Greenhouse research groups photograph the same plants every few days to follow their growth. Carrying pots to a fixed camera disturbs the plants and takes a technician all day. They need a mobile gantry plant phenotyping platform. One or two people push it along a bed. At each stop it moves a camera unit across the bed, sets its height above the leaves, and records colour and depth images under its own light.

The users are technicians with hand tools and no machine shop, so a failed cable or sensor must come out on site. There must be places for two further sensors with 42 mm barrels. People reach under the camera unit to tend plants, so it must not crush a hand, and it must stay up when power fails. The concrete floor is level but crossed by drain gutters. Power comes from an overhead cord reel. It is a middle-priced instrument: cost matters, but image quality and safety come first.

| Target or limit | Value |
|---|---|
| Yearly volume | 60 |
| Bed width between the legs | 1.9 m |
| Overall length, width, height | at most 3.0 × 1.35 × 3.3 m |
| Mass | at most 200 kg |
| Sideways travel at scanning speed | at least 1.0 m |
| Underside of camera unit above floor | any height from 800 to 1,300 mm |
| Speed, sideways / vertical | at least 150 / 40 mm/s |
| Return to a stored position | within 0.5 mm |
| Added sensor payload | 6 kg |
| Downward push on an obstacle | at most 200 N |
| Supply | 230 V, 600 W |
| Surroundings | 0 to 50 °C, 90% humidity, IP20 |

## Design

**What the bed and the technician ask**

The camera unit must move in two directions; the third is the push along the bed. I allow 23 kg for everything that rises and falls, plus the 6 kg payload: 29 kg, or just under 290 N. With the carriage, I allow 70 kg for everything that crosses the bed. Three load cases matter: this mass at mid-span, its starts and stops with the head low, and the head coming down on a hand.

**A frame that is also the beam**

The machine must stand by itself, so it needs depth as well as length. The frame is 2,440 × 1,000 mm, with 2,280 mm between the legs. Two guide rails lie 960 mm apart on its long sides, and the carriage spans them.

| Choice | Alternative | Why it loses |
|---|---|---|
| Two long sides, carriage between | One central beam | The off-centre lift would twist it, and the legs need the depth anyway |
| Top and lower rails joined by a sheet web | Top rail alone | Even a solid 80 × 40 bar lying flat sags 3.7 mm under 450 N over 2,280 mm |
| Racks on both sides, one cross shaft | Drive on one side | Drag D on the far rail loads the guide blocks, 132 mm apart, with 960/132 = 7.3 D |
| Ball screw with brake | Plain lead screw | At 50% efficiency it needs 290 × 0.010/(2π × 0.5) = 0.92 N·m, nearly all of the motor's 1.0 |
| Head resting on the nut | Head bolted to the nut | The motor could then press down with over 500 N |

In each side of the beam, the rail centres are 385 mm apart. As the lift stands off-centre, I give one side nearly two thirds of the 70 kg. That 450 N load at mid-span puts only 450 × 2,280/4/385 = 670 N into each rail.

**Keeping a metre-wide carriage square**

The stepper drives a 5:1 reducer, a 30:24 belt and a cross shaft with two module 2 pinions of 18 teeth. Available force is 1.0 × 5 × 24/30 × 0.9/0.018 = 200 N. Accelerating 70 kg at 1 m/s² takes 70 N, which leaves 130 N for seals and cable chain. At 200 mm/s the motor turns at 424 rpm.

Each rack has two dowels. One stands in a hole and places the teeth; the other stands in a slot. Over the 1,204 mm between them, steel and aluminium differ by about 0.35 mm for a 25 °C change, and the slot lets them.

**A lift that yields to a hand**

A 40 × 120 mast stands through the carriage plate, held by two braces. It carries two size 15 rails and a 16 × 10 ball screw. The screw hangs from two angular-contact bearings at the top, so the head's weight keeps it in tension. Lifting takes 290 × 0.010/(2π × 0.9) = 0.51 N·m against the motor's 1.0. When power fails, the brake's 1.5 N·m holds the load, which pulls with less than 0.5.

A sideways start at 1 m/s² puts 29 N on the head, at most 1.1 m below its guide blocks. The upper and lower blocks, 92 mm apart, then take 29 × 1,100/92 = 350 N a pair.

The head only rests on a plate fixed to the ball nut. Two springs, each pressed 38 mm at 2.1 N/mm, carry 160 N of its weight. If the head meets a hand, the nut goes on down and the head stays. The push starts at 290 − 160 = 130 N. It reaches about 151 N after 5 mm, by when a two-channel switch must have stopped both axes. The nut can drop 16 mm before metal meets metal.

**Cameras, light and spare seats**

Both cameras share one 6 mm plate, so they keep their relative position. The plate hangs from two folded channels inside the head. Two LED bars lie on the removable bottom plate. Two 42.5 mm holes take the further sensors, with capped windows below them.

**Rolling over gutters**

Four locking swivel casters carry the machine. Four rigid ones ride 20 mm clear of the floor and take over when a swivel hangs over a gutter. They span gutters under 488 − 365 = 123 mm wide; the buyer must still give the width. If the frame rocks onto two swivels, they carry about 94 kg each on average; with the carriage at one end, one may carry about 115 of its rated 120. That margin rests on an estimated mass, and a rigid one may carry as much but is rated for 80: both kinds need a higher rating before release.

The casters sit on sole plates 1,200 mm long, which reach 100 mm beyond the posts at front and rear. A swivel turned outward stands 72 mm outside its post. Its 115 kg, or 1,130 N, bend the 80 × 10 plate, less two M6 holes beside the post, with 1,130 × 70/1,133 = 70 N/mm², about a quarter of what 6061-T6 bears, and pull each of the post's two foot screws with 2 kN.

**Materials and processes for sixty a year**

Sixty machines do not pay for moulds or dies. Standard profile, plate and sheet need only programs and drilling jigs.

| Pieces | Material | Process and what it asks |
|---|---|---|
| Posts, rails, mast, slide | Aluminium 6063-T6 profile | Sawn, drilled in jigs; joints use the slots and end ports |
| End stops | Aluminium 6063-T6 angle | Sawn, drilled, tapped |
| Carriage plate, braces, lift plates, bearing blocks | Aluminium 6061-T6 | Milled; bearing and dowel seats masked when anodised |
| Web and leg panels, head, lift cover | Aluminium 5052-H32 | Laser-cut, folded, powder coated |
| Control box and door | Steel DC01 | Laser-cut, folded, powder coated |
| Electrical chassis | Galvanised steel DX51D | Laser-cut, folded; bare zinc for earthing |
| Cross shaft, pinions | Steel C45 | Turned; keyways milled or broached; teeth hobbed; nickel plated |
| Rail nut bars | Steel S235 | Sawn, tapped, zinc plated |
| Belt and pinion guards | PA12 | Printed from powder; hollow shapes without tools |

Guides, racks, ball screw, motors, reducer, bearings, casters, cameras, lamps and electrics are bought, except the circuit board.

**Power and data to a moving head**

The electrics fill the left end of the beam, under a vented cover and a drip roof. Fourteen cables run through one long chain to the carriage, and those for the head go on through two upright chains. The chains and entry frames open, so a cable comes out whole with its plug on. Motors, cameras, lamps and head all unplug. The stop button cuts motor power and sets the brakes, while the computer stays on.

**Building and servicing it**

1. Build the legs. Build each beam side flat on a bench, with its guide rail and rack, then set both on the legs.
2. Fit the end rails. Tighten their central screws before the posts' top screws, which block the key holes.
3. Slide on the guide blocks, then fit stops, cable tray, electrics and control box.
4. Build the lift on a bench, pass it up through the carriage plate, add the drive, and hoist the whole onto the guide blocks.
5. Ease the second guide rail and tighten it again as the carriage runs along it; then do the same with the pillow screws.
6. Fit head, chains, cameras and lift cover.

To change the traverse belt, take off the guards, slide out the drive, remove the pillow screws and roll the shaft clear.

**Check against the brief**

| Target | Verdict |
|---|---|
| 60 a year | Met: no made part needs its own mould or die |
| Bed 1.9 m | Met: 2.15 m at the floor with casters turned inward |
| 3.0 × 1.35 × 3.3 m | Met: 2.67 m with a caster turned out, 1.30 m over buttons and pedals, 2.95 m; door shut |
| 200 kg | Estimated at 161 to 181 kg; to be weighed |
| Travel 1.0 m | Met: 1,200 mm between buffers, 1,120 mm between limits, 1,080 mm at full speed |
| Underside 800 to 1,300 mm | Met: 693 to 1,382 mm between limits |
| 150 / 40 mm/s | Met by calculation: 200 / 50 mm/s |
| Return within 0.5 mm | To be tested; rack backlash is 0.16 mm |
| Payload 6 kg | Lift drive is enough: 565 N against 290 N; head and guides under the payload to be tested |
| Push 200 N | 151 N calculated; stopping distance to be tested |
| 230 V, 600 W | About 600 W: motors 2 × 4 A × 48 V = 384 W, the rest about 150 W, supplies taken as 89% efficient; no margin, so the drivers' current must be capped; to be tested |
| 0 to 50 °C, 90%, IP20 | To be tested; vent slots are 6 mm wide |
| Middle price | Not costed |

**Trade-offs and open risks**

- The mass centre is high, an estimated 1.65 m, and there is no ballast. The machine must be walked slowly with the head down. Rolling out of gutters needs a trial, but not as drawn: the leading swivels sink 23 mm before the rigid ones touch, and pushing their 101 kg over that edge takes about 1,300 N. The rigid ones must ride lower, or plates must bridge the gutters. On sole plates only as long as the frame is deep, all eight casters would stand 100 mm further in, and the frame would tip at about 13°, or 9° over a gutter, on the rigid ones. On the longer plates it tips at about 16° and 12°. The trial must include a wheel stopping dead at walking pace with the head up. By energy, 1.2 m/s can lift the mass centre the 71 mm that tips it over the swivels, and 0.9 m/s the 40 mm over the rigid ones. People walk that fast, so low ballast or wider-set casters must be worked out first.
- The electrics push the travel 115 mm to the right. To reach the left edge of a 1.9 m bed, the colour lens must see 460 mm to that side, and the depth camera 555 mm. Neither view is shown; both must be worked out for the nearest leaves, or the travel moved left.
- The guide rails have no shoulder to lie against, so straightness depends on careful assembly.
- The last 40 mm before each traverse buffer is for creeping only. A full-speed hit after a sensor failure is still to be tested.
- Nothing senses a sideways touch, and the carriage can push with 240 N. Sideways, the demand that the camera unit must not crush a hand is missed. Hands must stay out of its path while it crosses the bed. Both ends of the camera unit need pressure-sensitive edges that stop the traverse through the safety relay. They must give by more than the stopping distance, still to be measured. Their wires need a way to the relay too, as all fourteen places in the long chain are taken.

The model that follows still has bare head ends. I hold back its release until the edges are fitted and tried, and the casters have been changed and have passed their trial.

design.py (build123d, millimetres) builds the pieces and their assembly, and ends with product, the parts list, where each made piece names the folder of its shop programs. Its other words: bodies: what moves as one, the first standing still; joins: how the copies of a body hold; joints: a tree, each at 0 in the pose drawn; after: joints that move first; holds_by: the pair that keeps a setting, or hand, or load; stops: copies that meet at the end of a range; couples: gears, screws, belts and cables; rolls: how it runs on the floor; springs: their two ends; cables: drawn only; order: each copy with the way it comes from, and how far; show: about six seconds of the product at work; along: threaded on before the wire is fixed; slings: cloth or cord fast to two bodies; carries: the load of its use; yearly: how many are made in a year; spec: the ratings, loads, sizes and flows of such a product; drives: what moves each axis; tools: tool points with their payload; unit: two parts of one bought reducer or screw. Part 1 of 5:

FILE: design.py
import math
import re
from collections import namedtuple
from functools import cache

from build123d import *


BOTH = (-1, 1)
UP, DOWN, LEFT, RIGHT, FRONT, BACK = (0, 0, 1), (0, 0, -1), (-1, 0, 0), (1, 0, 0), (0, -1, 0), (0, 1, 0)
STANDING = (Align.CENTER, Align.CENTER, Align.MIN)
HANGING = (Align.CENTER, Align.CENTER, Align.MAX)
PITCH = {3: 0.5, 4: 0.7, 5: 0.8, 6: 1, 8: 1.25, 12: 1}  # M12 is fine, as on sensors and plugs
CORE = {3: 2.5, 4: 3.3, 5: 4.2, 6: 5, 8: 6.8, 12: 11}
CLEAR = {3: 3.4, 4: 4.5, 5: 5.5, 6: 6.6, 8: 9}
COUNTERBORE = {4: (8, 4.5), 5: (10, 5.5), 8: (14, 8.5)}  # for ISO 4762: diameter, depth
COUNTERSINK = {6: 13.5, 8: 18}  # for ISO 10642
CLINCH_HOLE = {3: 4.2, 4: 5.4, 5: 6.4}
LEAD_IN = 0.5
DOWEL_D, DOWEL_FIT = 6, 0.02  # a dowel is so much tight in one piece, and so much free in the other
PIN_SLOT_FIT, PIN_SLOT_RUN = 0.05, 4  # the second dowel of a pair stands in a slot, so much wider and longer than itself
SHEET = 1.5  # panels and shells
PANEL_R, TRAY_R = 4, 3  # inside radii of the long folds, made in a wide die; all others are one thickness


def square(x, y, centre=(0, 0)):
    """The four corners of a hole pattern, x by y."""
    return [(centre[0] + i * x / 2, centre[1] + j * y / 2) for i in BOTH for j in BOTH]


def row(count, pitch, middle=0):
    return [middle + (k - (count - 1) / 2) * pitch for k in range(count)]


def ring(radius, angles, centre=(0, 0)):
    return [(centre[0] + radius * math.cos(math.radians(a)), centre[1] + radius * math.sin(math.radians(a))) for a in angles]


# Slotted profile, 40 series with slot 8
CELL = 40
SLOT_W, SLOT_LIP, SLOT_ROOM, SLOT_DEPTH = 8.2, 3, 24, 13.5  # inside of the section
PROFILE_WALL, PROFILE_LEAN, PROFILE_R = 1.7, 1.2, 2.5
PORT_DEPTH, KEY_HOLE = 26, 7  # M8 in the screw ports; hole for the key that tightens a central screw
CORE_W = CELL - 2 * SLOT_DEPTH  # between the floors of two opposite slots
NUT_BAR_W, NUT_BAR_T = 15, {4: 5, 5: 5, 6: 6}  # thickness by thread

# Frame
LENGTH, DEPTH, TOP = 2440, 1000, 2140
CASTER_H, SOLE_T, SOLE_L = 140, 10, DEPTH + 200  # the soles reach beyond the posts, so that the casters stand wide enough against tipping
POST_Z = CASTER_H + SOLE_T
POST_L = TOP - CELL - POST_Z
LEG_X, POST_Y = LENGTH / 2 - CELL, DEPTH / 2 - CELL / 2
INNER_X, INNER_Y, TOP_INNER_Y = LENGTH / 2 - 2 * CELL, DEPTH / 2 - CELL, DEPTH / 2 - 2 * CELL
SLOTS = (-CELL / 2, CELL / 2)
LOW_Z, MID_Z, BEAM_Z, TOP_Z = POST_Z + CELL / 2, 565, 1735, TOP - CELL / 2  # middles of the rails
LEG_RAIL_ZS = (LOW_Z, MID_Z, BEAM_Z)
BEAM_UNDER = BEAM_Z - CELL / 2
SOLE_NUT_YS = (-150, 150)
GUSSET_LEG, GUSSET_T, GUSSET_HOLES = 76, 6, (28, 58)
PANEL_GAP, PANEL_FLANGE, PANEL_LIP = 0.5, 30, 11  # flanges and lips
FASCIA_H, LEG_PANEL_H = TOP_Z - BEAM_Z - CELL, MID_Z - LOW_Z - CELL - PANEL_GAP
END_PANEL_GAP, SEAL_T, SEAL_W = 1, 1.5, 20  # foam tape fills the clearance over an end panel
END_PANEL_H = FASCIA_H - END_PANEL_GAP
FASCIA_SCREWS, END_PANEL_SCREWS = [-1040, *row(5, 360), 1040], row(3, 340)  # through the rails, their heads on the slots' floors
CAP_T = 3

# Casters: the gantry stands on the four outer ones, which swivel and lock. The inner, rigid ones ride clear, and carry a leg over a gutter.
SWIVEL_Y, RIGID_Y, TRAIL, RIGID_H = 530, 365, 42, 120
SWIVEL_WHEEL, RIGID_WHEEL, WHEEL_W = 115, 100, 32
CASTER_PLATE, CASTER_SHEET, FORK_W, AXLE_D = 76, 3, 44, 8
CASTER_HOLES = square(60, 56)
PEDAL_PIVOT, PEDAL_PIN, PEDAL_L, PEDAL_SHOE, PEDAL_SHOE_R, PEDAL_STROKE = (54, -20), 4, 50, 22, 3, 15

# Profile guides: rail width, height, screw, its hole and counterbore; block width, length, steel length, height, holes and their depth
Guide = namedtuple("Guide", "rail_w rail_h screw hole bore_d bore_h width length body height across along thread")
GUIDE_20 = Guide(20, 17.5, 5, 6, 9.5, 8.5, 44, 77.5, 50.5, 30, 32, 36, 6)  # HGR20 with HGH20CA
GUIDE_15 = Guide(15, 15, 4, 4.5, 7.5, 5.3, 34, 61.4, 39.4, 28, 26, 26, 5)  # HGR15 with HGH15CA
GUIDE_PITCH = 60

# Limit and home sensors look at the steel sides of the guide blocks, which pass them; each is set along its slot
SENSOR_W, SENSOR_T, SENSOR_STEP, SENSOR_TAIL, SENSOR_HEAD, SENSOR_HOLES = 18, 10, 6, 6, 15, (-6, 6)  # tail and head from its holes
SENSOR_GAP, X_LEAD, Z_LEAD, HOME_LEAD = 2.5, 40, 5, 20  # air gap; how far before the buffers the limits trip; and home before the limit
HOLDER_L, HOLDER_SCREWS, SENSOR_BLOCK_W, SENSOR_BLOCK_H, SENSOR_BLOCK_HOLE = 40, (-11, 11), 15, 25, 15
CARRIER_W, CARRIER_T, CARRIER_REACH = 30, 15, 36

# Traverse. The two end stops on the beam leave 1200 of travel.
CAR_X, CAR_W, CAR_L, CAR_T = 710, 210, 1008, 12
CAR_Z = TOP + GUIDE_20.height
CAR_TOP = CAR_Z + CAR_T
X_TRAVEL, Z_TRAVEL, PARK_GAP = 1200, 700, 5
BUFFER_D, BUFFER_L, Z_BUFFER_L, BUFFER_STUD = 15, 20, 10, 5
STOP_RIGHT = CAR_X + PARK_GAP + CAR_W / 2 + BUFFER_L
STOP_LEFT = STOP_RIGHT - X_TRAVEL - CAR_W - 2 * BUFFER_L
X_MIDDLE, X_RAIL_L = (STOP_LEFT + STOP_RIGHT) / 2, 1440
X_RAIL_HOLES = row(24, GUIDE_PITCH)
X_BLOCKS = square(132, 2 * POST_Y)
STOP_LEG, STOP_T, STOP_HOLES = 45, 5, (17, 36)
STOP_HIT = CAR_Z + CAR_T / 2 - TOP
X_SENSOR_Y = POST_Y - GUIDE_20.width / 2 - SENSOR_GAP - SENSOR_T  # of the sensors' backs
MODULE, PINION_TEETH, RACK_TEETH, BACKLASH = 2, 18, 200, 0.16
TOOTH = math.pi * MODULE
RACK_W, RACK_HOLE_Z, RACK_L = 20, 8, RACK_TEETH * TOOTH
RACK_HOLES, RACK_PIN_HOLE, RACK_PIN_SLOT = row(10, RACK_L / 10), 612, 592
RACK_PINS = (-RACK_PIN_SLOT, RACK_PIN_HOLE)  # both dowels give a rack its height; only the right one places its teeth, so rack and rail can grow apart
PINION_R = MODULE * PINION_TEETH / 2
PINION_W, PINION_HUB_D, PINION_HUB_L = 20, 30, 12
SHAFT_X, SHAFT_Z = 82, TOP_Z - RACK_HOLE_Z + RACK_W - MODULE + PINION_R
RACK_X = CAR_X + SHAFT_X - 94 * TOOTH  # the rack's middle lies a whole number of teeth from the pinion
SHAFT_D, JOURNAL_D, SHOULDER_Y, SHAFT_END = 18, 15, 338, TOP_INNER_Y - 2
SEAT_D, SEAT_L, HUB_SEAT_D = JOURNAL_D + 0.005, 8, JOURNAL_D - 0.02  # k5 under the bearings; the keyed hubs slide on
KEY_W, KEY_L, KEY_SEAT, KEY_WAY = 5, 20, 3, 2.3  # DIN 6885 A 5 x 5
PINION_Y = SHAFT_END - PINION_W - PINION_HUB_L
PINION_KEY_Y = PINION_Y + KEY_L / 2 + 1
PILLOW_T, PILLOW_XS, PILLOW_UNDER, PILLOW_SCREWS = 12, (-54, 20), 18, (-44, -24)
PILLOW_FLOAT = 0.4  # end play of the front bearing, as plate and shaft grow differently
BELT_Y, BELT_W, BELT_T, BELT_PITCH, PULLEY_W = 366, 20, 1.7, 5, 25
DRIVE_TEETH, SHAFT_TEETH, REDUCTION = 30, 24, 5
DRIVE_X, DRIVE_Z = -32, 2284  # reducer axis; with the cross shaft it spans a belt of 490
DRIVE_W, DRIVE_H, DRIVE_T, DRIVE_FEET = 84, 163, 12, (-25, 25)
REDUCER_D, REDUCER_L, REDUCER_SPIGOT, REDUCER_SHAFT = 60, 76, 40, 14  # size 60 planetary, round face
REDUCER_HOLES = ring(26, (45, 135, 225, 315))
COLLET_R, COLLET_SCREW = 15, (9, 4, -67)  # the reducer's input collar and the seat of its screw
GUARD_ROOM, GUARD_T, GUARD_FLANGE, GUARD_END, GUARD_SCREWS = 5, 2, 3, 381, ((-32, 14), (-60, 50))  # belt guard
CUP_XS, CUP_FLOOR, CUP_EAR, CUP_SCREWS = (-52, 22.5), -24, 8, ((6, 361), (6, 377))  # inside of the pinion guards, from the shaft
GUARD_BACK_SCREWS = ((-14, 68), (-2, 52))  # inside the belt's loop
HOOD_L, HOOD_H, HOOD_SCREWS = 82, 57, (-20, 20)
MOTOR_W, MOTOR_SPIGOT, MOTOR_SHAFT, MOTOR_FLANGE = 57, 38.1, 8, 5  # NEMA 23
MOTOR_HOLES = square(47.14, 47.14)
MOTOR_L, MOTOR_SHAFT_L = 110, 21  # with brake and encoder
MOTOR_BOX, MOTOR_SOCKETS = (36, 10, 26), (-9, 9)  # power with brake, and encoder
SMALL_KEY_W, SMALL_KEY_L, SMALL_KEY_SEAT, SMALL_KEY_WAY = 3, 10, 1.8, 1.4  # DIN 6885 A 3 x 3, as the motor's shaft is sold
BRACE_T, BRACE_SCREWS, BRACE_HOLE = 10, (-310, -200, -100, 200, 310), 6  # wide holes over the right brace take up the mast's width
BRACE_OUTLINE = [(-330, 0), (-330, -35), (25, -110), (80, -250), (136, -250), (148, -100), (260, -60), (330, -60), (330, 0)]
BRACE_MAST_ZS, BRACE_ANCHOR, BRACE_HANGER = (-40, -85, -180, -225), ((12, -50), (12, -80)), ((285, -35), (315, -35))
MAST_PIN_ZS, MAST_PIN_D, MAST_PIN_L = (-62, -202), 8, 40  # dowels in the mast's core: the upper carries the lift, the lower, in a slot, keeps it plumb
CAR_WINDOW_YS, BELT_NOTCH_X, BELT_NOTCH_W, MOTOR_CABLE_WAY = (-46, 144), 16, 26, (25, 246)

SLIDE_L, SLIDE_Z = 995, 1728
SADDLE_W, SADDLE_H, SADDLE_T, SADDLE_GROOVE = 118, 156, 20, (20, 7)
MAST_FACE = CELL + SADDLE_T + GUIDE_15.height
MAST_Y, MAST_W, MAST_Z, MAST_L = MAST_FACE + CELL / 2, 3 * CELL, 1819, 935  # its foot stays a hand's 100 above the raised head (ISO 13854)
MAST_TOP = MAST_Z + MAST_L
MAST_PORTS = [(x, MAST_Y) for x in row(3, CELL)]
SLEEVE_D, SLEEVE_BORE, SLEEVE_L, SLEEVE_OUT, SLEEVE_FIT = 10, 8.4, 12, 5, 0.1  # hollow dowels set cap and foot, and so both ends of the ball screw, to the mast
SLEEVE_PORTS, MIDDLE_PORT = MAST_PORTS[::2], MAST_PORTS[1:2]
BRACE_X = MAST_W / 2 + BRACE_T / 2
SADDLE_Z = MAST_Z + Z_BUFFER_L + Z_TRAVEL - PARK_GAP + SADDLE_H / 2
Z_RAIL_L, Z_RAIL_HOLES, Z_BLOCKS = 930, row(16, GUIDE_PITCH), square(2 * CELL, 92)
SADDLE_SCREWS = [(x, z) for x in SLOTS for z in row(3, 46)]
SCREW_Y, SCREW_D, SCREW_LEAD = MAST_FACE - 25, 16, 10  # SFS1610
BALL_NUT_D, BALL_NUT_L, BALL_FLANGE_D, BALL_FLANGE_T = 28, 47, 48, 10
BALL_NUT_HOLES = ring(19, (0, 45, 135, 180, 225, 315))
NUT_BRACKET_T, NUT_BRACKET_Z = 16, SLIDE_Z + SLIDE_L
NUT_BRACKET_OUTLINE = [(-58, -40), (52, -40), (52, 71), (30, 71), (17, 84), (-17, 84), (-30, 71), (-52, 71), (-52, 36), (-58, 28)]
NUT_PLATE_T, NUT_PLATE_FRONT = 12, CELL + 1  # the slide's back keeps the plate from turning; its play is 0.04 of lift each way
NUT_PLATE_Z = NUT_BRACKET_Z - NUT_PLATE_T
NUT_PLATE_OUTLINE = [(-57, -8), (-43, -8), (-43, NUT_PLATE_FRONT), (52, NUT_PLATE_FRONT), *NUT_BRACKET_OUTLINE[2:-1], (-57, 28)]
LIFT_OFF = NUT_PLATE_Z - BALL_FLANGE_T - 5 - SADDLE_Z - SADDLE_H / 2  # until the saddle meets the heads of the ball nut's screws
SPRING_D, SPRING_WIRE, SPRING_FREE, SPRINGS_AT, SPRING_SEATS = 18, 1.6, 58, [(-38, 58), (38, 58)], (8, 12)  # seats' depths in plate and bracket
SWITCH_AT, SWITCH_L, SWITCH_GAP, SWITCH_WAY = (-49, 2), 45, 0.5, (-33, -20)  # its cable runs down a slot of the slide
MAST_CAP_T, MAST_CAP_FRONT, MAST_FOOT_T, MAST_FOOT_FRONT = 24, 30, 12, 43
NUT_RECESS_D, NUT_RECESS_DEPTH = BALL_NUT_D + 2, 3.5  # under the cap: the ball nut rises into it while the top buffers give
Z_BUFFERS = [(-42, 50), (42, 50)]
CARRIER_STEP = CELL + GUIDE_15.width / 2 + SENSOR_GAP + SENSOR_T - MAST_W / 2
THRUST, STEADY, PILLOW = (12, 28, 8), (10, 26, 8), (15, 28, 7)  # bearings 7001, 6000, F6902: bore, outside, width
BEARING_FLANGE = 1.5
MOUNT_W, MOUNT_H, MOUNT_SPIGOT, MOUNT_BORE = 60, 55, 2, 25
MOUNT_Z = MAST_TOP + MAST_CAP_T
THRUST_Z, STEADY_Z = MOUNT_Z - MOUNT_SPIGOT - 2 * THRUST[2], MAST_Z - MAST_FOOT_T + 3
STEADY_FLOAT = 1.5  # under the lower bearing, as mast and screw differ in length and grow differently
COUPLING_D, COUPLING_L, COUPLING_Z, COUPLING_BORES, COUPLING_SCREWS = 25, 34, MOUNT_Z + 16, (10, MOTOR_SHAFT), (7, 26)  # each set screw bears on a key

# Lift cover
COVER_W, COVER_D, COVER_H, COVER_Y, COVER_T, COVER_FOOT = 160, 240, 768, 30, 1.2, 20
COVER_SCREWS = square(COVER_W + 22, 180)

# Energy chains, their guides and anchors
CHAIN_W, CHAIN_H, CHAIN_IN_W, CHAIN_IN_H, CHAIN_LINK, CHAIN_END = 66, 30, 50, 22, 33, 60
CHAIN_WALL, CHAIN_STUDS, CHAIN_STUD_IN = (CHAIN_H - CHAIN_IN_H) / 2, (-15, 15), 20
GUIDE_X, GUIDE_Y, GUIDE_W, GUIDE_D, GUIDE_T, GUIDE_TOP = 162, -152, 74, 25, 2, 2447
FOOT_W, FOOT_D, FOOT_H, FOOT_BOLTS, FOOT_SCREWS = 66, 20, 70, (-10, 10), square(44, 50, (0, 35))
Z_CHAIN_R, Z_LOOP_Z, Z_CHAIN_FIXED = 48, 2516, 2100  # the fixed end lies more than half the stroke below the loop
Z_LOOP_Y = GUIDE_Y + GUIDE_T + CHAIN_H / 2 + Z_CHAIN_R
Z_CHAIN_WINDOWS = [(-1, 2502, 7), (-1, 2468, 18), (1, 2279, 10), (1, 2243, 22)]  # run, height of the middle, height
ANCHOR_Y, ANCHOR_T, ANCHOR_ZS = Z_LOOP_Y + Z_CHAIN_R + CHAIN_H / 2, 3, (2075, 2133, 2300)
X_CHAIN_R, X_CHAIN_Y, X_LOOP_X, X_CHAIN_FIXED, X_CHAIN_MOVING = 125, 418, CAR_X + 30, 55, CAR_X - 60
TRAY_XS, TRAY_W, TRAY_WALL, TRAY_DROP, TRAY_SCREWS = (-960, 920), 80, 25, 36, row(5, 440)
TRAY_X, TRAY_Z = sum(TRAY_XS) / 2, BEAM_Z + CELL / 2 + SHEET
X_LOOP_Z = TRAY_Z + CHAIN_H / 2 + X_CHAIN_R
SHELF_Z, SHELF_L, HANGER_YS, HANGER_TOP = X_LOOP_Z + X_CHAIN_R + CHAIN_H / 2, 68, (270, 380, 455), 2150

# Imaging head
HEAD_L, HEAD_D, HEAD_H, HEAD_Z, HEAD_RETURN = 780, 490, 310, 1384, 26
HEAD_TOP = HEAD_Z + HEAD_H
RISER_X, RISER_L, RISER_D, RISER_H, RISER_POCKET = 244, 232, 170, 26, (220, 134, 23)
RISER_UPPER, RISER_LOWER = square(100, 152, (-49, 0)), square(118, 152, (37, 0))
FLANGE_Z, FLANGE_T, FLANGE_L, FLANGE_EAR, FLANGE_NOTCH = HEAD_TOP + RISER_H, 10, 520, 80, (130, 45)
FLANGE_TOP = FLANGE_Z + FLANGE_T
GLAND_THREAD, GLAND_BORE, CABLE_HOLE = 25, 15, 24  # M25 x 1.5
PLUG_THREAD, PLUG_D, PLUG_L, STUB_L, ELBOW_Z, ELBOW_L = 12, 15, 40, 8, 19, 30  # M12 connectors to IEC 61076-2
SOCKET_X, SOCKET_YS, SOCKET_THREAD, SOCKET_COLLAR, SOCKET_NECK = 315, row(3, 35), 16, 3, 10  # on each riser, beyond the flange
GRIP_W, GRIP_H, GRIP_RIM, GRIP_DEPTH, GRIP_DROP = 116, 72, 6, 16, 10
HANGER_X, HANGER_T, HANGER_W, HANGER_OUT, HANGER_IN = 200, 2, 180, 155, 35  # inside of the head
HANGER_TAB, HANGER_TOE, HANGER_WAY, HANGER_WAY_Z = 28, 30, 40, 1625
SENSOR_PLATE_Z, SENSOR_PLATE_T, SENSOR_PLATE_L = 1440, 6, 400
SENSOR_PLATE_TOP = SENSOR_PLATE_Z + SENSOR_PLATE_T
SENSOR_SCREWS, SENSOR_PINS = square(364, 140), [(-182, 0), (182, 0)]
KEY_STUD = (182, 35)  # in the right hanger only: the sensor plate goes on one way
COLOUR_X, COLOUR_W, COLOUR_H, LENS_D, LENS_L, COLOUR_HOLES = -45, 44, 58, 36, 54, square(34, 34)
DEPTH_X, DEPTH_BODY, DEPTH_HOLES = 50, (80, 100, 52), square(60, 80)
COLOUR_SOCKETS, DEPTH_SOCKETS = [(-10, 0), (10, 0)], [(0, -9), (0, 9)]  # power, data
SPARE_SEATS, SPARE_D, SPARE_HOLES, SPARE_WINDOW = [(-120, 0), (130, 0)], 42.5, square(40, 40), 55  # pass M42 barrels of optional sensors
LAMP_Y, LAMP_BODY, LAMP_SCREWS = 150, (600, 40, 20), (-290, 290)
APERTURE_SCREWS = [(x, s * (HEAD_D / 2 - 15)) for x in row(4, 240, 10) for s in BOTH]  # off centre: the plate goes on one way
APERTURE_FLANGE, APERTURE_FLANGE_W, LAMP_BRIDGE = 15, 430, 20

# Control box, in its own frame: x right, y up, z toward the operator
BOX_W, BOX_H, BOX_D, DOOR_D, BOX_T, DOOR_PLAY = 350, 270, 115, 20, 1.2, 1.5
BOX_X, BOX_Z = 1188, 1585
BOX_FRAME = Location(Plane((BOX_X, -DEPTH / 2, BOX_Z), x_dir=RIGHT, z_dir=FRONT))
BOX_SCREWS, BOX_GLAND, BOX_EARTH = square(CELL, 240, (LEG_X - BOX_X, 0)), (-95, 0), (-140, -100)
DOOR_FACE = BOX_D + DOOR_D
SCREEN_X, SCREEN_W, SCREEN_H, SCREEN_T, SCREEN_BODY = -23, 236, 188, 9, (206, 164, 38)
SCREEN_SCREWS, GLASS_SIZE, GLASS_Y = square(219, 177), (226, 170), 7
BUTTON_X, BUTTON_YS, BUTTON_D, BUTTON_L = 135, row(4, 45), 22, 40  # 22 mm panel holes
HINGE_YS, HINGE_L, HINGE_LEAF, HINGE_T, HINGE_SCREWS, HINGE_SCREW_Z = (-82, 82), 72, 19, 4, (-24, 24), 10
LATCH_L, LATCH_TRAVEL, FERRULE_HOLE, FERRULE_THREAD, FERRULE_FLARE = 6.5, 6, 8, (8.5, 12.5), (4.8, 0.3)  # flare's radius and height
KEEPER_W, KEEPER_T, KEEPER_ZS, LATCH_Z = 20, 5, (BOX_D - 24, BOX_D + 15), BOX_D + 8

# Electrical bay in the left end of the beam, a steel chassis under a vented cover, in its own frame: x to the rear, y up, z off the plate
PLATE_W, PLATE_H, PLATE_T, PLATE_DEPTH, PLATE_LIP = 600, 416, 1.5, 145, 20
BAY_FRAME = Location(Plane((-INNER_X + PLATE_T, 0, (BEAM_Z + TOP_Z) / 2), x_dir=BACK, z_dir=RIGHT))
PLATE_SCREWS, PLATE_EARTH, PLATE_BOND = square(280, TOP_Z - BEAM_Z), (-270, -25), (-200, -25)  # studs for the supply's earth and for the bonds
BAY_COVER_H, BAY_COVER_T, BAY_COVER_SCREWS, BAY_COVER_EARTH = 422, 1.2, square(PLATE_W - 24, 240), (-200, -80)
VENT_L, VENT_W, VENTS_HIGH, VENTS_LOW = 60, 6, [(x, y) for x in row(7, 75) for y in row(4, 12, 170)], [(x, z) for x in row(5, 75, 70) for z in row(5, 14, 70)]
ENTRY_AT, ENTRY_BODY, ENTRY_CUT, ENTRY_SCREWS = (-100, 80), (147, 58, 6), (112, 36), square(130, 32)  # y and z on both side walls; cut-out of a 24-pole plug
ENTRY_WAYS, ENTRY_BORE = [(y, z) for y in row(8, 13) for z in row(2, 16)], 8.5
FRAME_BOND_X = -1090
DIN_X, DIN_Y, DIN_L, DIN_H, DIN_SCREWS = -65, 85, 420, 7.5, row(3, 195)  # EN 60715 top hat rail 35 x 7.5
DIN_STEPS = 28  # of a unit's height, its two rows of terminals
DIN_UNITS = {"Mains block": (-248, 48, 50, 42), "Motor supply": (-180, 86, 125, 128), "Logic supply": (-114, 40, 125, 113), "Camera supply": (-71, 40, 125, 113),
             "Safety relay": (-36, 23, 99, 114), "Contactor": (0, 45, 58, 57), "Terminal block": (105, 60, 50, 42)}  # middle, width, height, depth
COMPUTER_AT, COMPUTER_BODY, COMPUTER_SCREWS = (215, 80), (110, 140, 60), square(80, 156)
DRIVERS_AT, DRIVER_BODY, DRIVER_SCREWS = [(70, -100), (180, -100)], (75, 100, 34), [(0, -55), (0, 55)]
BOARD_AT, BOARD_W, BOARD_H, BOARD_T, BOARD_Z, BOARD_SCREWS = (-90, -100), 140, 90, 1.6, 8 - PLATE_T, [(x, y) for x in row(3, 66) for y in row(2, 82)]
BOARD_PLUGS = {"power": (-48, 38), "stop": (-22, 38), "brake": (14, 38), "lamps": (30, 38), "link": (48, 38), "x driver": (63, 15), "z driver": (63, -15),
               "x sensors": (-45, -38), "z sensors": (-19, -38), "buttons": (20, -38)}
HEADER_H = 9  # of the board's plug headers
BREAKER_AT, BREAKER_BODY, BREAKER_TOGGLE = (-215, 60), (36, 85, 70), 5  # x and z; it faces down through the cover's floor, 1.72 m above the ground
BREAKER_SHELF, BREAKER_RAIL_L, BREAKER_RAIL_SCREWS = DIN_H + BREAKER_BODY[2] - BAY_COVER_H / 2, 70, (-27, 27)
BRACKET_W, BRACKET_LEG, BRACKET_REACH, BRACKET_T, BRACKET_BOLTS = 60, 45, 100, 2, [(-18, 33), (18, 33)]
INLET_AT, NETWORK_AT = (60, 80), (40, 100)  # y and z on the front and on the rear wall
D_FLANGE, D_HOLE, D_SCREWS, D_DEPTH = (31, 26, 2), 24, [(-12, -9.5), (12, 9.5)], 25  # D-size panel connectors
MAINS_PLUG_L, CORD_D, CORD_ANCHOR_Y, CORD_ANCHOR_BODY, CORD_ANCHOR_SCREWS = 75, 8, -392, (40, 12, 12), (-13, 13)
ROOF_XS, ROOF_W, ROOF_SKIRT = (-1203, -975), PLATE_W + 24, 70  # it covers the whole bay, and its skirts hang over the vents
ROOF_EARTH = (-1075, -255)  # a flush stud, in front of the mains block
LID_L, LID_W, LID_T, LID_SCREWS = 60, 450, 5, row(3, 180)  # it clamps the roof to the end rail
LID_X = ROOF_XS[0] + LID_L / 2


# ---------------------------------------------------------------- features

Bore = namedtuple("Bore", "at normal d depth kind counterbore countersink")
HOLE_TABLE = []  # every hole of the piece in hand, for its drilling program


def facing(normal, points, along=None):
    """Places at the points, with z along the normal and x along a slot."""
    return [Location(Plane(p, x_dir=along, z_dir=normal)) for p in points]


def level(points, z):
    return [(x, y, z) for x, y in points]


def block(xs, ys, zs, mode=Mode.ADD):
    with Locations((min(xs), min(ys), min(zs))):
        Box(abs(xs[1] - xs[0]), abs(ys[1] - ys[0]), abs(zs[1] - zs[0]), align=Align.MIN, mode=mode)


def span(width, middle=0):
    return middle - width / 2, middle + width / 2


def holes(normal, points, d, depth, counterbore=None, countersink=0, kind="through"):
    """Holes from the face that looks along the normal. kind: through, seat (flat-bottomed) or reamed; reamed ones over 10 get a lead-in."""
    countersink = d + 2 * LEAD_IN if kind == "reamed" and d > 10 else countersink
    places = facing(normal, points)
    with Locations(*places):
        Cylinder(d / 2, depth, align=HANGING, mode=Mode.SUBTRACT)
        if counterbore:
            Cylinder(counterbore[0] / 2, counterbore[1], align=HANGING, mode=Mode.SUBTRACT)
        if countersink:
            Cone(d / 2, countersink / 2, (countersink - d) / 2, align=HANGING, mode=Mode.SUBTRACT)
    HOLE_TABLE.extend(Bore(p, normal, d, depth, kind, counterbore, countersink) for p in points)


def tapped(normal, points, size, depth, kind="tapped"):
    """Threads at their major diameter. kind: tapped (through), blind (drilled 3 pitches deeper), or port (a profile's own bore)."""
    holes(normal, points, size, depth, kind=kind)
    if kind == "blind":
        r, floor = CORE[size] / 2, depth + 3 * PITCH[size]
        with Locations(*facing(normal, points)):
            add(turned([(0, 0), (r, 0), (r, -floor), (0, -floor - 0.6 * r)]), mode=Mode.SUBTRACT)


def dowel_seats(normal, points, d, depth):
    """Blind, reamed, and ending in the drill's point."""
    holes(normal, points, d, depth, kind="dowel seat")
    with Locations(*facing(normal, points)):
        add(turned([(0, -depth), (d / 2, -depth), (0, -depth - 0.3 * d)]), mode=Mode.SUBTRACT)


def pin_slots(normal, points, along, d, depth):
    """Slots that hold a dowel across their length only."""
    with BuildSketch() as slot:
        SlotOverall(d + PIN_SLOT_RUN, d + PIN_SLOT_FIT)
    for place in facing(normal, points, along):
        extrude(place * slot.sketch, depth, dir=-Vector(normal), mode=Mode.SUBTRACT)


def outline(points, radius=0):
    with BuildSketch() as shape:
        Polygon(*points, align=None)
        if radius:
            fillet(shape.vertices(), radius)
    return shape.sketch


def turned(points):
    """A body of revolution about z, from (radius, z) points."""
    with BuildPart() as body:
        revolve(Plane.XZ * outline(points), Axis.Z)
    return body.part


def strip(points, t, r=None):
    """Section of a folded sheet: it lies left of the line, with square bends of radius r inside."""
    r = r or t
    line = [Vector(*p) for p in points]
    lefts = [Vector(a.Y - b.Y, b.X - a.X).normalized() * t for a, b in zip(line, line[1:])]
    other = [line[0] + lefts[0], *(p + a + b for p, a, b in zip(line[1:], lefts, lefts[1:])), line[-1] + lefts[-1]]
    with BuildSketch() as section:
        Polygon(*[(p.X, p.Y) for p in line + other[::-1]], align=None)
        for k in range(1, len(line) - 1):
            turns_left = lefts[k - 1].cross(lefts[k]).Z > 0
            for corner, outside in ((line[k], turns_left), (other[k], not turns_left)):
                fillet(section.vertices().sort_by_distance(corner)[0], r + t if outside else r)
    return section.sketch


def along_x(section, xs):
    """Extrudes a (y, z) section between two values of x."""
    extrude(Plane.YZ.offset(xs[0]) * section, xs[1] - xs[0], dir=RIGHT)


def along_y(section, ys):
    """Extrudes an (x, z) section between two values of y."""
    extrude(Plane.XZ.offset(-ys[0]) * section, ys[1] - ys[0], dir=BACK)


def along_z(section, zs):
    extrude(Plane.XY.offset(zs[0]) * section, zs[1] - zs[0], dir=UP)


def tray(length, width, height, t, r):
    """A pan on z = 0 with four flanges, which come within 0.3 of each other at the corners."""
    x, y, gap = length / 2, width / 2, t + 0.2
    along_y(strip([(-x, height), (-x, 0), (x, 0), (x, height)], t, r), span(width - 2 * (r + t)))
    along_x(strip([(-y, height), (-y, 0), (y, 0), (y, height)], t, r), span(length - 2 * (r + t)))
    for s in BOTH:
        block((s * x, s * (x - t)), span(width - 2 * gap), (r + 2 * t, height))
        block(span(length - 2 * gap), (s * y, s * (y - t)), (r + 2 * t, height))


def window(centre, length, width, radius, zs):
    with BuildSketch() as opening:
        with Locations(centre):
            RectangleRounded(length, width, radius)
    extrude(Plane.XY.offset(zs[0]) * opening.sketch, zs[1] - zs[0], dir=UP, mode=Mode.SUBTRACT)


@cache
def profile(nx, ny):
    """Section of the slotted profile, nx by ny cells, each with its screw port."""
    w, h, half = nx * CELL, ny * CELL, CELL / 2
    mouths = [Location((x, s * h / 2, 0), 90 - 90 * s) for x in row(nx, CELL) for s in BOTH] + [Location((s * w / 2, y, 0), -90 * s) for y in row(ny, CELL) for s in BOTH]
    room, core = SLOT_ROOM / 2, half - SLOT_DEPTH
    slot = [(SLOT_W / 2, 0), (SLOT_W / 2, -SLOT_LIP), (room, -SLOT_LIP), (room, room + PROFILE_LEAN - half), (core - PROFILE_LEAN, -SLOT_DEPTH)]
    skin = [(room + PROFILE_WALL, 0), (room + PROFILE_WALL, room + PROFILE_WALL - PROFILE_LEAN - half), (core, -SLOT_DEPTH - PROFILE_LEAN), (core, SLOT_DEPTH - CELL)]
    with BuildSketch() as hollows:
        Rectangle(w - 2 * PROFILE_WALL, h - 2 * PROFILE_WALL)
        with Locations(*mouths):
            Polygon(*[(-x, y) for x, y in skin], *skin[::-1], align=None, mode=Mode.SUBTRACT)
    with BuildSketch() as section:
        RectangleRounded(w, h, PROFILE_R)
        with Locations(*mouths):
            Polygon(*[(-x, y) for x, y in slot], *slot[::-1], align=None, mode=Mode.SUBTRACT)
        add(hollows.sketch, mode=Mode.SUBTRACT)
        with GridLocations(CELL, CELL, nx, ny):
            Circle(CORE[8] / 2, mode=Mode.SUBTRACT)
    return section.sketch


def ported_bar(nx, ny, length):
    """A length of profile along z with all its ports tapped M8."""
    ports = [(x, y) for x in row(nx, CELL) for y in row(ny, CELL)]
    along_z(profile(nx, ny), (0, length))
    tapped(UP, level(ports, length), 8, PORT_DEPTH, "port")
    tapped(DOWN, level(ports, 0), 8, PORT_DEPTH, "port")


# ---------------------------------------------------------------- frame

def make_post():
    with BuildPart() as post:
        ported_bar(2, 1, POST_L)
        holes(FRONT, [(x, -CELL / 2, z - POST_Z) for x in SLOTS for z in LEG_RAIL_ZS], KEY_HOLE, CELL)
    return post.part


def panel_holes(x, stations):
    """Through a rail's core, from the floor of one slot to that of the other."""
    holes(BACK, [(x, CORE_W / 2, z) for z in stations], CLEAR[4], CORE_W)


def end_rail(length):
    with BuildPart() as rail:
        ported_bar(2, 1, length)
        panel_holes(CELL / 2, [length / 2 + y for y in END_PANEL_SCREWS])
    return rail.part


def make_leg_rail():
    """All six are drilled alike; the top one of each leg takes the end panel."""
    return end_rail(2 * INNER_Y)


def make_top_end_rail():
    return end_rail(2 * TOP_INNER_Y)


def make_top_rail():
    stations = [LENGTH / 2 + s * LEG_X + x for s in BOTH for x in SLOTS]
    with BuildPart() as rail:
        along_z(profile(2, 1), (0, LENGTH))
        holes(BACK, [(-CELL / 2, CELL / 2, z) for z in stations], CLEAR[8], CELL, counterbore=(COUNTERBORE[8][0], SLOT_DEPTH))
        holes(LEFT, [(-CELL, 0, z) for z in stations], KEY_HOLE, 2 * CELL)
        panel_holes(-CELL / 2, [LENGTH / 2 + x for x in FASCIA_SCREWS])
        # The jig locates on the face that carries the guide rail; each rail has the racks' pin holes for the front and for the rear.
        holes(RIGHT, [(CELL - SLOT_DEPTH, 0, LENGTH / 2 + s * (RACK_X + x)) for s in BOTH for x in RACK_PINS], DOWEL_D - DOWEL_FIT, CORE_W, kind="reamed")
    return rail.part


def make_beam_rail():
    with BuildPart() as rail:
        along_z(profile(1, 1), (0, 2 * INNER_X))
        panel_holes(0, [INNER_X + x for x in FASCIA_SCREWS])
    return rail.part


def make_sole_plate():
    with BuildPart() as sole:
        with BuildSketch():
            RectangleRounded(2 * CELL, SOLE_L, 10)
        extrude(amount=SOLE_T)
        holes(DOWN, [(x, y, 0) for x in SLOTS for y in (-POST_Y, *SOLE_NUT_YS, POST_Y)], CLEAR[8], SOLE_T, countersink=COUNTERSINK[8])
        tapped(DOWN, [(x, y + s * at, 0) for at in (SWIVEL_Y, RIGID_Y) for s in BOTH for x, y in CASTER_HOLES], 6, SOLE_T)
    return sole.part


def make_leg_panel():
    """Its face lies flush with the leg; the two lips stand in the rails' slots."""
    y, z = LEG_PANEL_H / 2, CELL / 2 - SHEET / 2
    with BuildPart() as panel:
        along_x(strip([(-y - PANEL_LIP, z), (-y, z), (-y, 0), (y, 0), (y, z), (y + PANEL_LIP, z)], SHEET), span(2 * (INNER_Y - PANEL_GAP)))
    return panel.part


def beam_panel(length, height, screws):
    with BuildPart() as panel:
        tray(length - 2 * PANEL_GAP, height, PANEL_FLANGE, SHEET, PANEL_R)
        for s in BOTH:
            holes((0, s, 0), [(x, s * height / 2, CELL / 2) for x in screws], CLINCH_HOLE[4], SHEET)
    return panel.part


def make_fascia():
    """The web of the beam. Both long rails are screwed to it first, so its height sets theirs; the gussets then slide up to suit."""
    return beam_panel(2 * INNER_X, FASCIA_H, FASCIA_SCREWS)


def make_end_panel():
    return beam_panel(2 * INNER_Y, END_PANEL_H, END_PANEL_SCREWS)


def nut_bar(length, stations, size):
    with BuildPart() as bar:
        Box(length, NUT_BAR_W, NUT_BAR_T[size], align=HANGING)
        tapped(UP, [(x, 0, 0) for x in stations], size, NUT_BAR_T[size])
    return bar.part


def make_x_nut_bar():
    return nut_bar(X_RAIL_L, X_RAIL_HOLES, GUIDE_20.screw)


def make_z_nut_bar():
    return nut_bar(Z_RAIL_L, Z_RAIL_HOLES, GUIDE_15.screw)


def make_rack_nut_bar():
    return nut_bar(round(RACK_HOLES[-1] - RACK_HOLES[0] + 30, -1), RACK_HOLES, 6)


def make_end_stop():
    """Heel on the y axis, the upright's face on x = 0."""
    with BuildPart() as stop:
        along_y(outline([(0, 0), (STOP_LEG, 0), (STOP_LEG, STOP_T), (STOP_T, STOP_T), (STOP_T, STOP_LEG), (0, STOP_LEG)]), span(CELL))
        holes(UP, [(x, 0, STOP_T) for x in STOP_HOLES], CLEAR[6], STOP_T)
        tapped(LEFT, [(0, 0, STOP_HIT)], 4, STOP_T)
    return stop.part


SENSOR_FACE = X_SENSOR_Y - INNER_Y + CELL / 2  # from the slot that the block stands on


def make_sensor_block():
    with BuildPart() as holder:
        block(span(HOLDER_L), (SENSOR_FACE - SENSOR_BLOCK_W, SENSOR_FACE), (0, SENSOR_BLOCK_H))
        holes(UP, [(x, 0, SENSOR_BLOCK_H) for x in HOLDER_SCREWS], CLEAR[5], SENSOR_BLOCK_H)
        tapped(BACK, [(0, SENSOR_FACE, SENSOR_BLOCK_HOLE + z) for z in SENSOR_HOLES], 3, 6, "blind")
    return holder.part


def make_sensor_carrier():
    """Origin on the mast's side slot; the sensor hangs under its tongue."""
    with BuildPart() as carrier:
        block(span(HOLDER_L), span(CARRIER_W), (0, CARRIER_T))
        block(span(HOLDER_L), (0, CARRIER_REACH + SENSOR_W / 2 + 2), (CARRIER_STEP, CARRIER_T))
        holes(UP, [(x, 0, CARRIER_T) for x in HOLDER_SCREWS], CLEAR[5], CARRIER_T, counterbore=COUNTERBORE[5])
        tapped(UP, [(0, CARRIER_REACH + y, CARRIER_T) for y in SENSOR_HOLES], 3, CARRIER_T - CARRIER_STEP)
    return carrier.part


def make_chain_tray():
    """Origin on the rail's face, level with the tray's floor."""
    with BuildPart() as gutter:
        along_x(strip([(0, -TRAY_DROP), (0, 0), (SHEET - TRAY_W, 0), (SHEET - TRAY_W, TRAY_WALL)], SHEET, TRAY_R), span(TRAY_XS[1] - TRAY_XS[0]))
        holes(BACK, [(x, 0, BEAM_Z - TRAY_Z) for x in TRAY_SCREWS], CLEAR[5], SHEET)
        holes(UP, [(X_CHAIN_FIXED + CHAIN_STUD_IN - TRAY_X, X_CHAIN_Y - INNER_Y + y, 0) for y in CHAIN_STUDS], 4, SHEET)
    return gutter.part


def make_bay_roof():
    """It lies on the end rail, on z = 0, and sheds drips outside the bay's walls; x and y as on the frame."""
    (back, front), y, t = ROOF_XS, ROOF_W / 2, SHEET
    with BuildPart() as roof:
        along_x(strip([(y, t - ROOF_SKIRT), (y, t), (-y, t), (-y, t - ROOF_SKIRT)], t), (2 * t - INNER_X, front - 2 * t))
        along_y(strip([(front, t - ROOF_SKIRT), (front, t), (back, t)], t), span(ROOF_W - 4 * t))
        for s in BOTH:  # the skirts come within 0.3 at the corners
            block((front - 2 * t, front - t - 0.2), (s * y, s * (y - t)), (t - ROOF_SKIRT, -2 * t))
            block((front - t, front), (s * (y - 2 * t), s * (y - t - 0.2)), (t - ROOF_SKIRT, -2 * t))
            block((back, 2 * t - INNER_X), (s * (y - 2 * t), s * (y - 3 * t)), (0, t), Mode.SUBTRACT)  # bend relief
        holes(UP, [(CELL / 2 - LEG_X, at, t) for at in LID_SCREWS], CLEAR[6], t)
        holes(UP, level([ROOF_EARTH], t), 4, t)
    return roof.part


def make_bay_lid():
    with BuildPart() as lid:
        with BuildSketch():
            RectangleRounded(LID_L, LID_W, 8)
        extrude(amount=LID_T)
        holes(UP, [(-LEG_X + CELL / 2 - LID_X, y, LID_T) for y in LID_SCREWS], CLEAR[6], LID_T, countersink=COUNTERSINK[6])
    return lid.part


# ---------------------------------------------------------------- electrical bay and control box

def moved(points, centre):
    return [(x + centre[0], y + centre[1]) for x, y in points]


PLATE_THREADS = {"rail": [(DIN_X + x, DIN_Y) for x in DIN_SCREWS], "computer": moved(COMPUTER_SCREWS, COMPUTER_AT),
                 "drivers": [p for at in DRIVERS_AT for p in moved(DRIVER_SCREWS, at)], "breaker": moved(BRACKET_BOLTS, (BREAKER_AT[0], BREAKER_SHELF))}


WALL_NUTS = {s: [(s * (PLATE_W / 2 - PLATE_T), y, z) for y, z in moved(ENTRY_SCREWS, ENTRY_AT)] for s in BOTH}


def make_electrical_plate():
    """A channel whose side walls take the cable entries, the mains inlet and the network socket, and whose lips take the cover."""
    x, t = PLATE_W / 2, PLATE_T
    with BuildPart() as plate:
        along_y(strip([(PLATE_LIP - x, PLATE_DEPTH), (-x, PLATE_DEPTH), (-x, -t), (x, -t), (x, PLATE_DEPTH), (x - PLATE_LIP, PLATE_DEPTH)], t), span(PLATE_H))
        block(span(PLATE_W), span(ENTRY_CUT[0], ENTRY_AT[0]), span(ENTRY_CUT[1], ENTRY_AT[1]), Mode.SUBTRACT)
        holes(UP, level(PLATE_SCREWS, 0), CLEAR[6], t)
        holes(UP, level(moved(BOARD_SCREWS, BOARD_AT), 0), CLINCH_HOLE[3], t)
        holes(UP, level([PLATE_EARTH, PLATE_BOND], 0), 4, t)
        holes(UP, level(sum(PLATE_THREADS.values(), []), 0) + level(BAY_COVER_SCREWS, PLATE_DEPTH), CLINCH_HOLE[4], t)
        for s, at in zip(BOTH, (INLET_AT, NETWORK_AT)):
            holes((-s, 0, 0), WALL_NUTS[s], CLINCH_HOLE[4], t)
            holes((s, 0, 0), [(s * x, *at)], D_HOLE, t)
            holes((s, 0, 0), [(s * x, at[0] + u, at[1] + s * v) for u, v in D_SCREWS], CLEAR[3], t)
    return plate.part


def make_bay_cover():
    """It slides up under the roof. Air comes in through the floor and leaves high on the face; the slots are too narrow for a finger."""
    y, t = BAY_COVER_H / 2, BAY_COVER_T
    face = PLATE_DEPTH + t
    with BuildPart() as cover:
        along_x(strip([(y, face), (-y, face), (-y, 1)], t), span(PLATE_W))
        with BuildSketch(Plane.XY.offset(face)):
            with Locations(*VENTS_HIGH):
                SlotOverall(VENT_L, VENT_W)
        extrude(amount=-t, mode=Mode.SUBTRACT)
        with BuildSketch(Plane.XZ.offset(y)):
            with Locations(*VENTS_LOW):
                SlotOverall(VENT_L, VENT_W)
        extrude(amount=-t, mode=Mode.SUBTRACT)
        block(span(BREAKER_BODY[1] - DIN_STEPS + 2, BREAKER_AT[0]), (-y, t - y), span(BREAKER_BODY[0] + 2, BREAKER_AT[1]), Mode.SUBTRACT)
        holes(UP, level(BAY_COVER_SCREWS, face), CLEAR[4], t)
        holes(UP, level([BAY_COVER_EARTH], face), 4, t)
    return cover.part


def make_breaker_bracket():
    """A shelf, its underside on y = 0, from which the main switch hangs."""
    with BuildPart() as bracket:
        along_x(strip([(0, BRACKET_REACH), (0, 0), (BRACKET_LEG, 0)], BRACKET_T), span(BRACKET_W))
        holes(UP, level(BRACKET_BOLTS, BRACKET_T), CLEAR[4], BRACKET_T)
        holes(FRONT, [(0, 0, BREAKER_AT[1] + z) for z in BREAKER_RAIL_SCREWS], CLINCH_HOLE[4], BRACKET_T)
    return bracket.part


def make_motion_board():
    with BuildPart() as board:
        Box(BOARD_W, BOARD_H, BOARD_T, align=STANDING)
        holes(UP, level(BOARD_SCREWS, BOARD_T), 3.2, BOARD_T)
    return board.part


def make_control_box():
    with BuildPart() as box:
        tray(BOX_W, BOX_H, BOX_D, BOX_T, BOX_T)
        holes(UP, level(BOX_SCREWS, BOX_T), CLEAR[6], BOX_T)
        holes(UP, level([BOX_GLAND], BOX_T), GLAND_THREAD + 0.5, BOX_T)
        holes(UP, level([BOX_EARTH], BOX_T), 4, BOX_T)
        holes(LEFT, [(-BOX_W / 2, at + y, BOX_D - HINGE_SCREW_Z) for at in HINGE_YS for y in HINGE_SCREWS], CLEAR[4], BOX_T)
    return box.part

def make_door():
    """Face on z = 0, flanges toward the box; the extra width lets the latch side swing past the keeper."""
    shift, side = -DOOR_PLAY / 2, (BOX_W + DOOR_PLAY) / 2
    with BuildPart() as door:
        tray(2 * side, BOX_H, DOOR_D, BOX_T, BOX_T)
        window((SCREEN_X + shift, 0), SCREEN_BODY[0] + 2, SCREEN_BODY[1] + 2, 2, (0, BOX_T))
        holes(DOWN, level(moved(SCREEN_SCREWS, (SCREEN_X + shift, 0)), 0), CLEAR[3], BOX_T)
        holes(DOWN, [(BUTTON_X + shift, y, 0) for y in BUTTON_YS], BUTTON_D + 0.3, BOX_T)
        holes(LEFT, [(-side, at + y, DOOR_D - HINGE_SCREW_Z) for at in HINGE_YS for y in HINGE_SCREWS], CLEAR[4], BOX_T)
        holes(RIGHT, [(side, 0, DOOR_FACE - LATCH_Z)], FERRULE_HOLE, BOX_T)
    return door.part


def make_keeper():
    with BuildPart() as keeper:
        along_x(outline([(-KEEPER_W / 2, KEEPER_ZS[0] - LATCH_Z), (KEEPER_W / 2, KEEPER_ZS[0] - LATCH_Z), (KEEPER_W / 2, KEEPER_ZS[1] - LATCH_Z), (-KEEPER_W / 2, KEEPER_ZS[1] - LATCH_Z)], 3), (-KEEPER_T, 0))
        holes(RIGHT, [(0, 0, 0)], CLEAR[5], KEEPER_T)
    return keeper.part


# ---------------------------------------------------------------- carriage

X_BLOCK_SCREWS = [p for at in X_BLOCKS for p in square(GUIDE_20.along, GUIDE_20.across, at)]
BRACE_TOP_SCREWS = [(s * BRACE_X, y) for s in BOTH for y in BRACE_SCREWS]
PILLOW_YS = {s: SHOULDER_Y + BEARING_FLANGE + PILLOW_T / 2 + PILLOW_FLOAT * (s < 0) for s in BOTH}
PILLOW_BOLTS = [(SHAFT_X + x, s * PILLOW_YS[s]) for s in BOTH for x in PILLOW_SCREWS]
DRIVE_BOLTS = [(DRIVE_X + x, SHOULDER_Y + DRIVE_T / 2) for x in DRIVE_FEET]
CUP_BOLTS = [(x, s * y) for s in BOTH for x, y in CUP_SCREWS]


def make_carriage_plate():
    with BuildPart() as plate:
        with BuildSketch():
            RectangleRounded(CAR_W, CAR_L, 3)
            with Locations((0, sum(CAR_WINDOW_YS) / 2)):  # for the mast, the slide and the lift's cables
                RectangleRounded(MAST_W + 2, CAR_WINDOW_YS[1] - CAR_WINDOW_YS[0], 6, mode=Mode.SUBTRACT)
            with Locations((BELT_NOTCH_X + CAR_W / 2, BELT_Y)):
                RectangleRounded(CAR_W, BELT_NOTCH_W, 6, mode=Mode.SUBTRACT)
            with Locations(*DRIVE_BOLTS):  # the drive slides in these to tension the belt
                SlotOverall(14, CLEAR[6], mode=Mode.SUBTRACT)
        extrude(amount=CAR_T)
        holes(UP, level(X_BLOCK_SCREWS + [p for p in BRACE_TOP_SCREWS if p[0] < 0], CAR_T), CLEAR[5], CAR_T, counterbore=COUNTERBORE[5])
        holes(UP, level([p for p in BRACE_TOP_SCREWS if p[0] > 0], CAR_T), BRACE_HOLE, CAR_T, counterbore=COUNTERBORE[5])
        holes(UP, level([MOTOR_CABLE_WAY], CAR_T), CABLE_HOLE, CAR_T)
        tapped(UP, level(PILLOW_BOLTS, CAR_T), 6, CAR_T)
        tapped(UP, level(moved(COVER_SCREWS, (0, COVER_Y)) + CUP_BOLTS, CAR_T), 4, CAR_T)
    return plate.part


def make_brace():
    with BuildPart() as brace:
        along_x(outline(BRACE_OUTLINE), span(BRACE_T))
        fillet([e for e in brace.edges().filter_by(Axis.X) if e.center().Z < 0], 8)
        holes(RIGHT, [(BRACE_T / 2, MAST_Y, z) for z in BRACE_MAST_ZS], CLEAR[8], BRACE_T)
        holes(RIGHT, [(BRACE_T / 2, MAST_Y, MAST_PIN_ZS[0])], MAST_PIN_D + DOWEL_FIT, BRACE_T, kind="reamed")
        pin_slots(RIGHT, [(BRACE_T / 2, MAST_Y, MAST_PIN_ZS[1])], UP, MAST_PIN_D, BRACE_T)
        tapped(RIGHT, [(BRACE_T / 2, y, z) for y, z in BRACE_ANCHOR + BRACE_HANGER], 5, BRACE_T)
        tapped(UP, [(0, y, 0) for y in BRACE_SCREWS], 5, 16, "blind")
    return brace.part


def make_pillow_block():
    height = CAR_Z - SHAFT_Z
    with BuildPart() as pillow:
        block(PILLOW_XS, span(PILLOW_T), (-PILLOW_UNDER, height))
        holes(FRONT, [(0, -PILLOW_T / 2, 0)], PILLOW[1] + 0.02, PILLOW_T, kind="reamed")  # H7: the outer ring slides in
        holes(DOWN, [(x, 0, -PILLOW_UNDER) for x in PILLOW_SCREWS], CLEAR[6], PILLOW_UNDER + height)
    return pillow.part


KEY_YS = (-PINION_KEY_Y, BELT_Y, PINION_KEY_Y)


def make_cross_shaft():
    r, seat, j, step = SHAFT_D / 2, SEAT_D / 2, HUB_SEAT_D / 2, SHOULDER_Y + SEAT_L
    half = [(r, SHOULDER_Y), (seat, SHOULDER_Y), (seat, step), (j, step + LEAD_IN), (j, SHAFT_END - LEAD_IN), (j - LEAD_IN, SHAFT_END), (0, SHAFT_END)]
    with BuildPart() as shaft:
        revolve(outline([(x, -y) for x, y in half[::-1]] + half), Axis.Y)
        with BuildSketch(Plane.XY.offset(JOURNAL_D / 2 - KEY_SEAT)):
            with Locations(*[(0, y) for y in KEY_YS]):
                SlotOverall(KEY_L, KEY_W, rotation=90)
        extrude(amount=KEY_SEAT, mode=Mode.SUBTRACT)
    return shaft.part


def gear_section():
    """Involute teeth of 20 degrees, the first one on +x."""
    base, tip, root = PINION_R * math.cos(math.radians(20)), PINION_R + MODULE, PINION_R - 1.25 * MODULE
    involute = lambda r: math.tan(math.acos(base / r)) - math.acos(base / r)
    half = lambda r: math.degrees((TOOTH / 2 - BACKLASH) / (2 * PINION_R) + involute(PINION_R) - involute(r))
    radii, step = [base + (tip - base) * (k / 5) ** 1.5 for k in range(6)], 360 / PINION_TEETH
    at = lambda r, a: ring(r, [a])[0]
    with BuildSketch() as section:
        with BuildLine():
            for a in (k * step for k in range(PINION_TEETH)):
                Spline(*[at(r, a - half(r)) for r in radii])
                ThreePointArc(at(tip, a - half(tip)), at(tip, a), at(tip, a + half(tip)))
                Spline(*[at(r, a + half(r)) for r in radii[::-1]])
                Line(at(base, a + half(base)), at(root + 0.7, a + half(base)))
                ThreePointArc(at(root + 0.7, a + half(base)), at(root, a + step / 2), at(root + 0.7, a + step - half(base)))
                Line(at(root + 0.7, a + step - half(base)), at(base, a + step - half(base)))
        make_face()
    return section.sketch


def make_pinion():
    """Hub on z = 0, keyway and set screw toward +x."""
    length = PINION_HUB_L + PINION_W
    with BuildPart() as pinion:
        Cylinder(PINION_HUB_D / 2, PINION_HUB_L, align=STANDING)
        along_z(gear_section(), (PINION_HUB_L, length))
        Cylinder(JOURNAL_D / 2, length, align=STANDING, mode=Mode.SUBTRACT)
        block((0, JOURNAL_D / 2 + KEY_WAY), span(KEY_W), (0, length), Mode.SUBTRACT)
        tapped(RIGHT, [(PINION_HUB_D / 2, 0, PINION_HUB_L / 2)], 4, (PINION_HUB_D - JOURNAL_D) / 2)
    return pinion.part


def make_drive_bracket():
    """The reducer's face on y = 0, its axis above the origin."""
    axis = DRIVE_Z - CAR_TOP
    with BuildPart() as bracket:
        block(span(DRIVE_W), (0, DRIVE_T), (0, DRIVE_H))
        holes(FRONT, [(0, 0, axis)], REDUCER_SPIGOT + 0.02, 4, kind="reamed")
        holes(FRONT, [(0, 0, axis)], 24, DRIVE_T)
        holes(BACK, [(x, DRIVE_T, axis + z) for x, z in REDUCER_HOLES], CLEAR[5], DRIVE_T, counterbore=COUNTERBORE[5])
        tapped(BACK, [(x - DRIVE_X, DRIVE_T, z) for x, z in GUARD_SCREWS + GUARD_BACK_SCREWS], 4, DRIVE_T)
        tapped(DOWN, [(x, DRIVE_T / 2, 0) for x in DRIVE_FEET], 6, 16, "blind")
        tapped(UP, [(x, DRIVE_T / 2, DRIVE_H) for x in HOOD_SCREWS], 4, 10, "blind")
    return bracket.part


def make_pulley_hood():
    """Its roof lies on the drive bracket, on z = 0."""
    x, t = DRIVE_W / 2, SHEET
    with BuildPart() as hood:
        along_y(strip([(x, t - HOOD_H), (x, t), (-x, t), (-x, t - HOOD_H)], t), (DRIVE_T + 1, HOOD_L - 2 * t))
        along_x(strip([(HOOD_L, t - HOOD_H), (HOOD_L, t), (0, t)], t), span(DRIVE_W - 4 * t))
        for s in BOTH:  # bend reliefs
            block((s * (x - 2 * t), s * (x - 3 * t)), (0, DRIVE_T + 1), (0, t), Mode.SUBTRACT)
        holes(UP, [(x, DRIVE_T / 2, t) for x in HOOD_SCREWS], CLEAR[4], t)
    return hood.part


def pulley_radius(teeth):
    return teeth * BELT_PITCH / (2 * math.pi) - 0.57  # HTD 5M: the cords lie 0.57 above the tips


def belt_loop(grow):
    """The hull of both pulleys, the cross shaft at the origin."""
    far, a, b = Vector(DRIVE_X - SHAFT_X, DRIVE_Z - SHAFT_Z), pulley_radius(SHAFT_TEETH) + grow, pulley_radius(DRIVE_TEETH) + grow
    heading, spread = math.degrees(math.atan2(far.Y, far.X)), math.degrees(math.acos((a - b) / far.length))
    near_arc, far_arc = ring(a, (heading + spread, heading + 180, heading - spread)), ring(b, (heading - spread, heading, heading + spread), (far.X, far.Y))
    with BuildSketch() as loop:
        with BuildLine():
            ThreePointArc(*near_arc)
            Line(near_arc[2], far_arc[0])
            ThreePointArc(*far_arc)
            Line(far_arc[2], near_arc[0])
        make_face()
    return loop.sketch


GUARD_Y = SHOULDER_Y + DRIVE_T  # the drive bracket's back


def guard_section(grow, ear=False):
    """The belt's hull above the carriage plate, in x and z from the plate's top."""
    hull = Pos(SHAFT_X, SHAFT_Z - CAR_TOP) * belt_loop(grow)
    with BuildSketch() as section:
        add(hull)
        if ear:
            Polygon((-68, 0), (40, 0), (DRIVE_X, 70), (-68, 90), align=None)
        with Locations((0, 1)):
            Rectangle(2 * CAR_W, 2 * CAR_W, align=(Align.CENTER, Align.MIN), mode=Mode.INTERSECT)
    return section.sketch


def make_guard_back():
    with BuildPart() as back:
        along_y(guard_section(GUARD_ROOM + GUARD_T, ear=True), (GUARD_Y, GUARD_Y + SHEET))
        holes(FRONT, [(DRIVE_X, GUARD_Y, DRIVE_Z - CAR_TOP)], 24, SHEET)
        holes(FRONT, [(x, GUARD_Y, z) for x, z in GUARD_SCREWS + GUARD_BACK_SCREWS], CLEAR[4], SHEET)
    return back.part
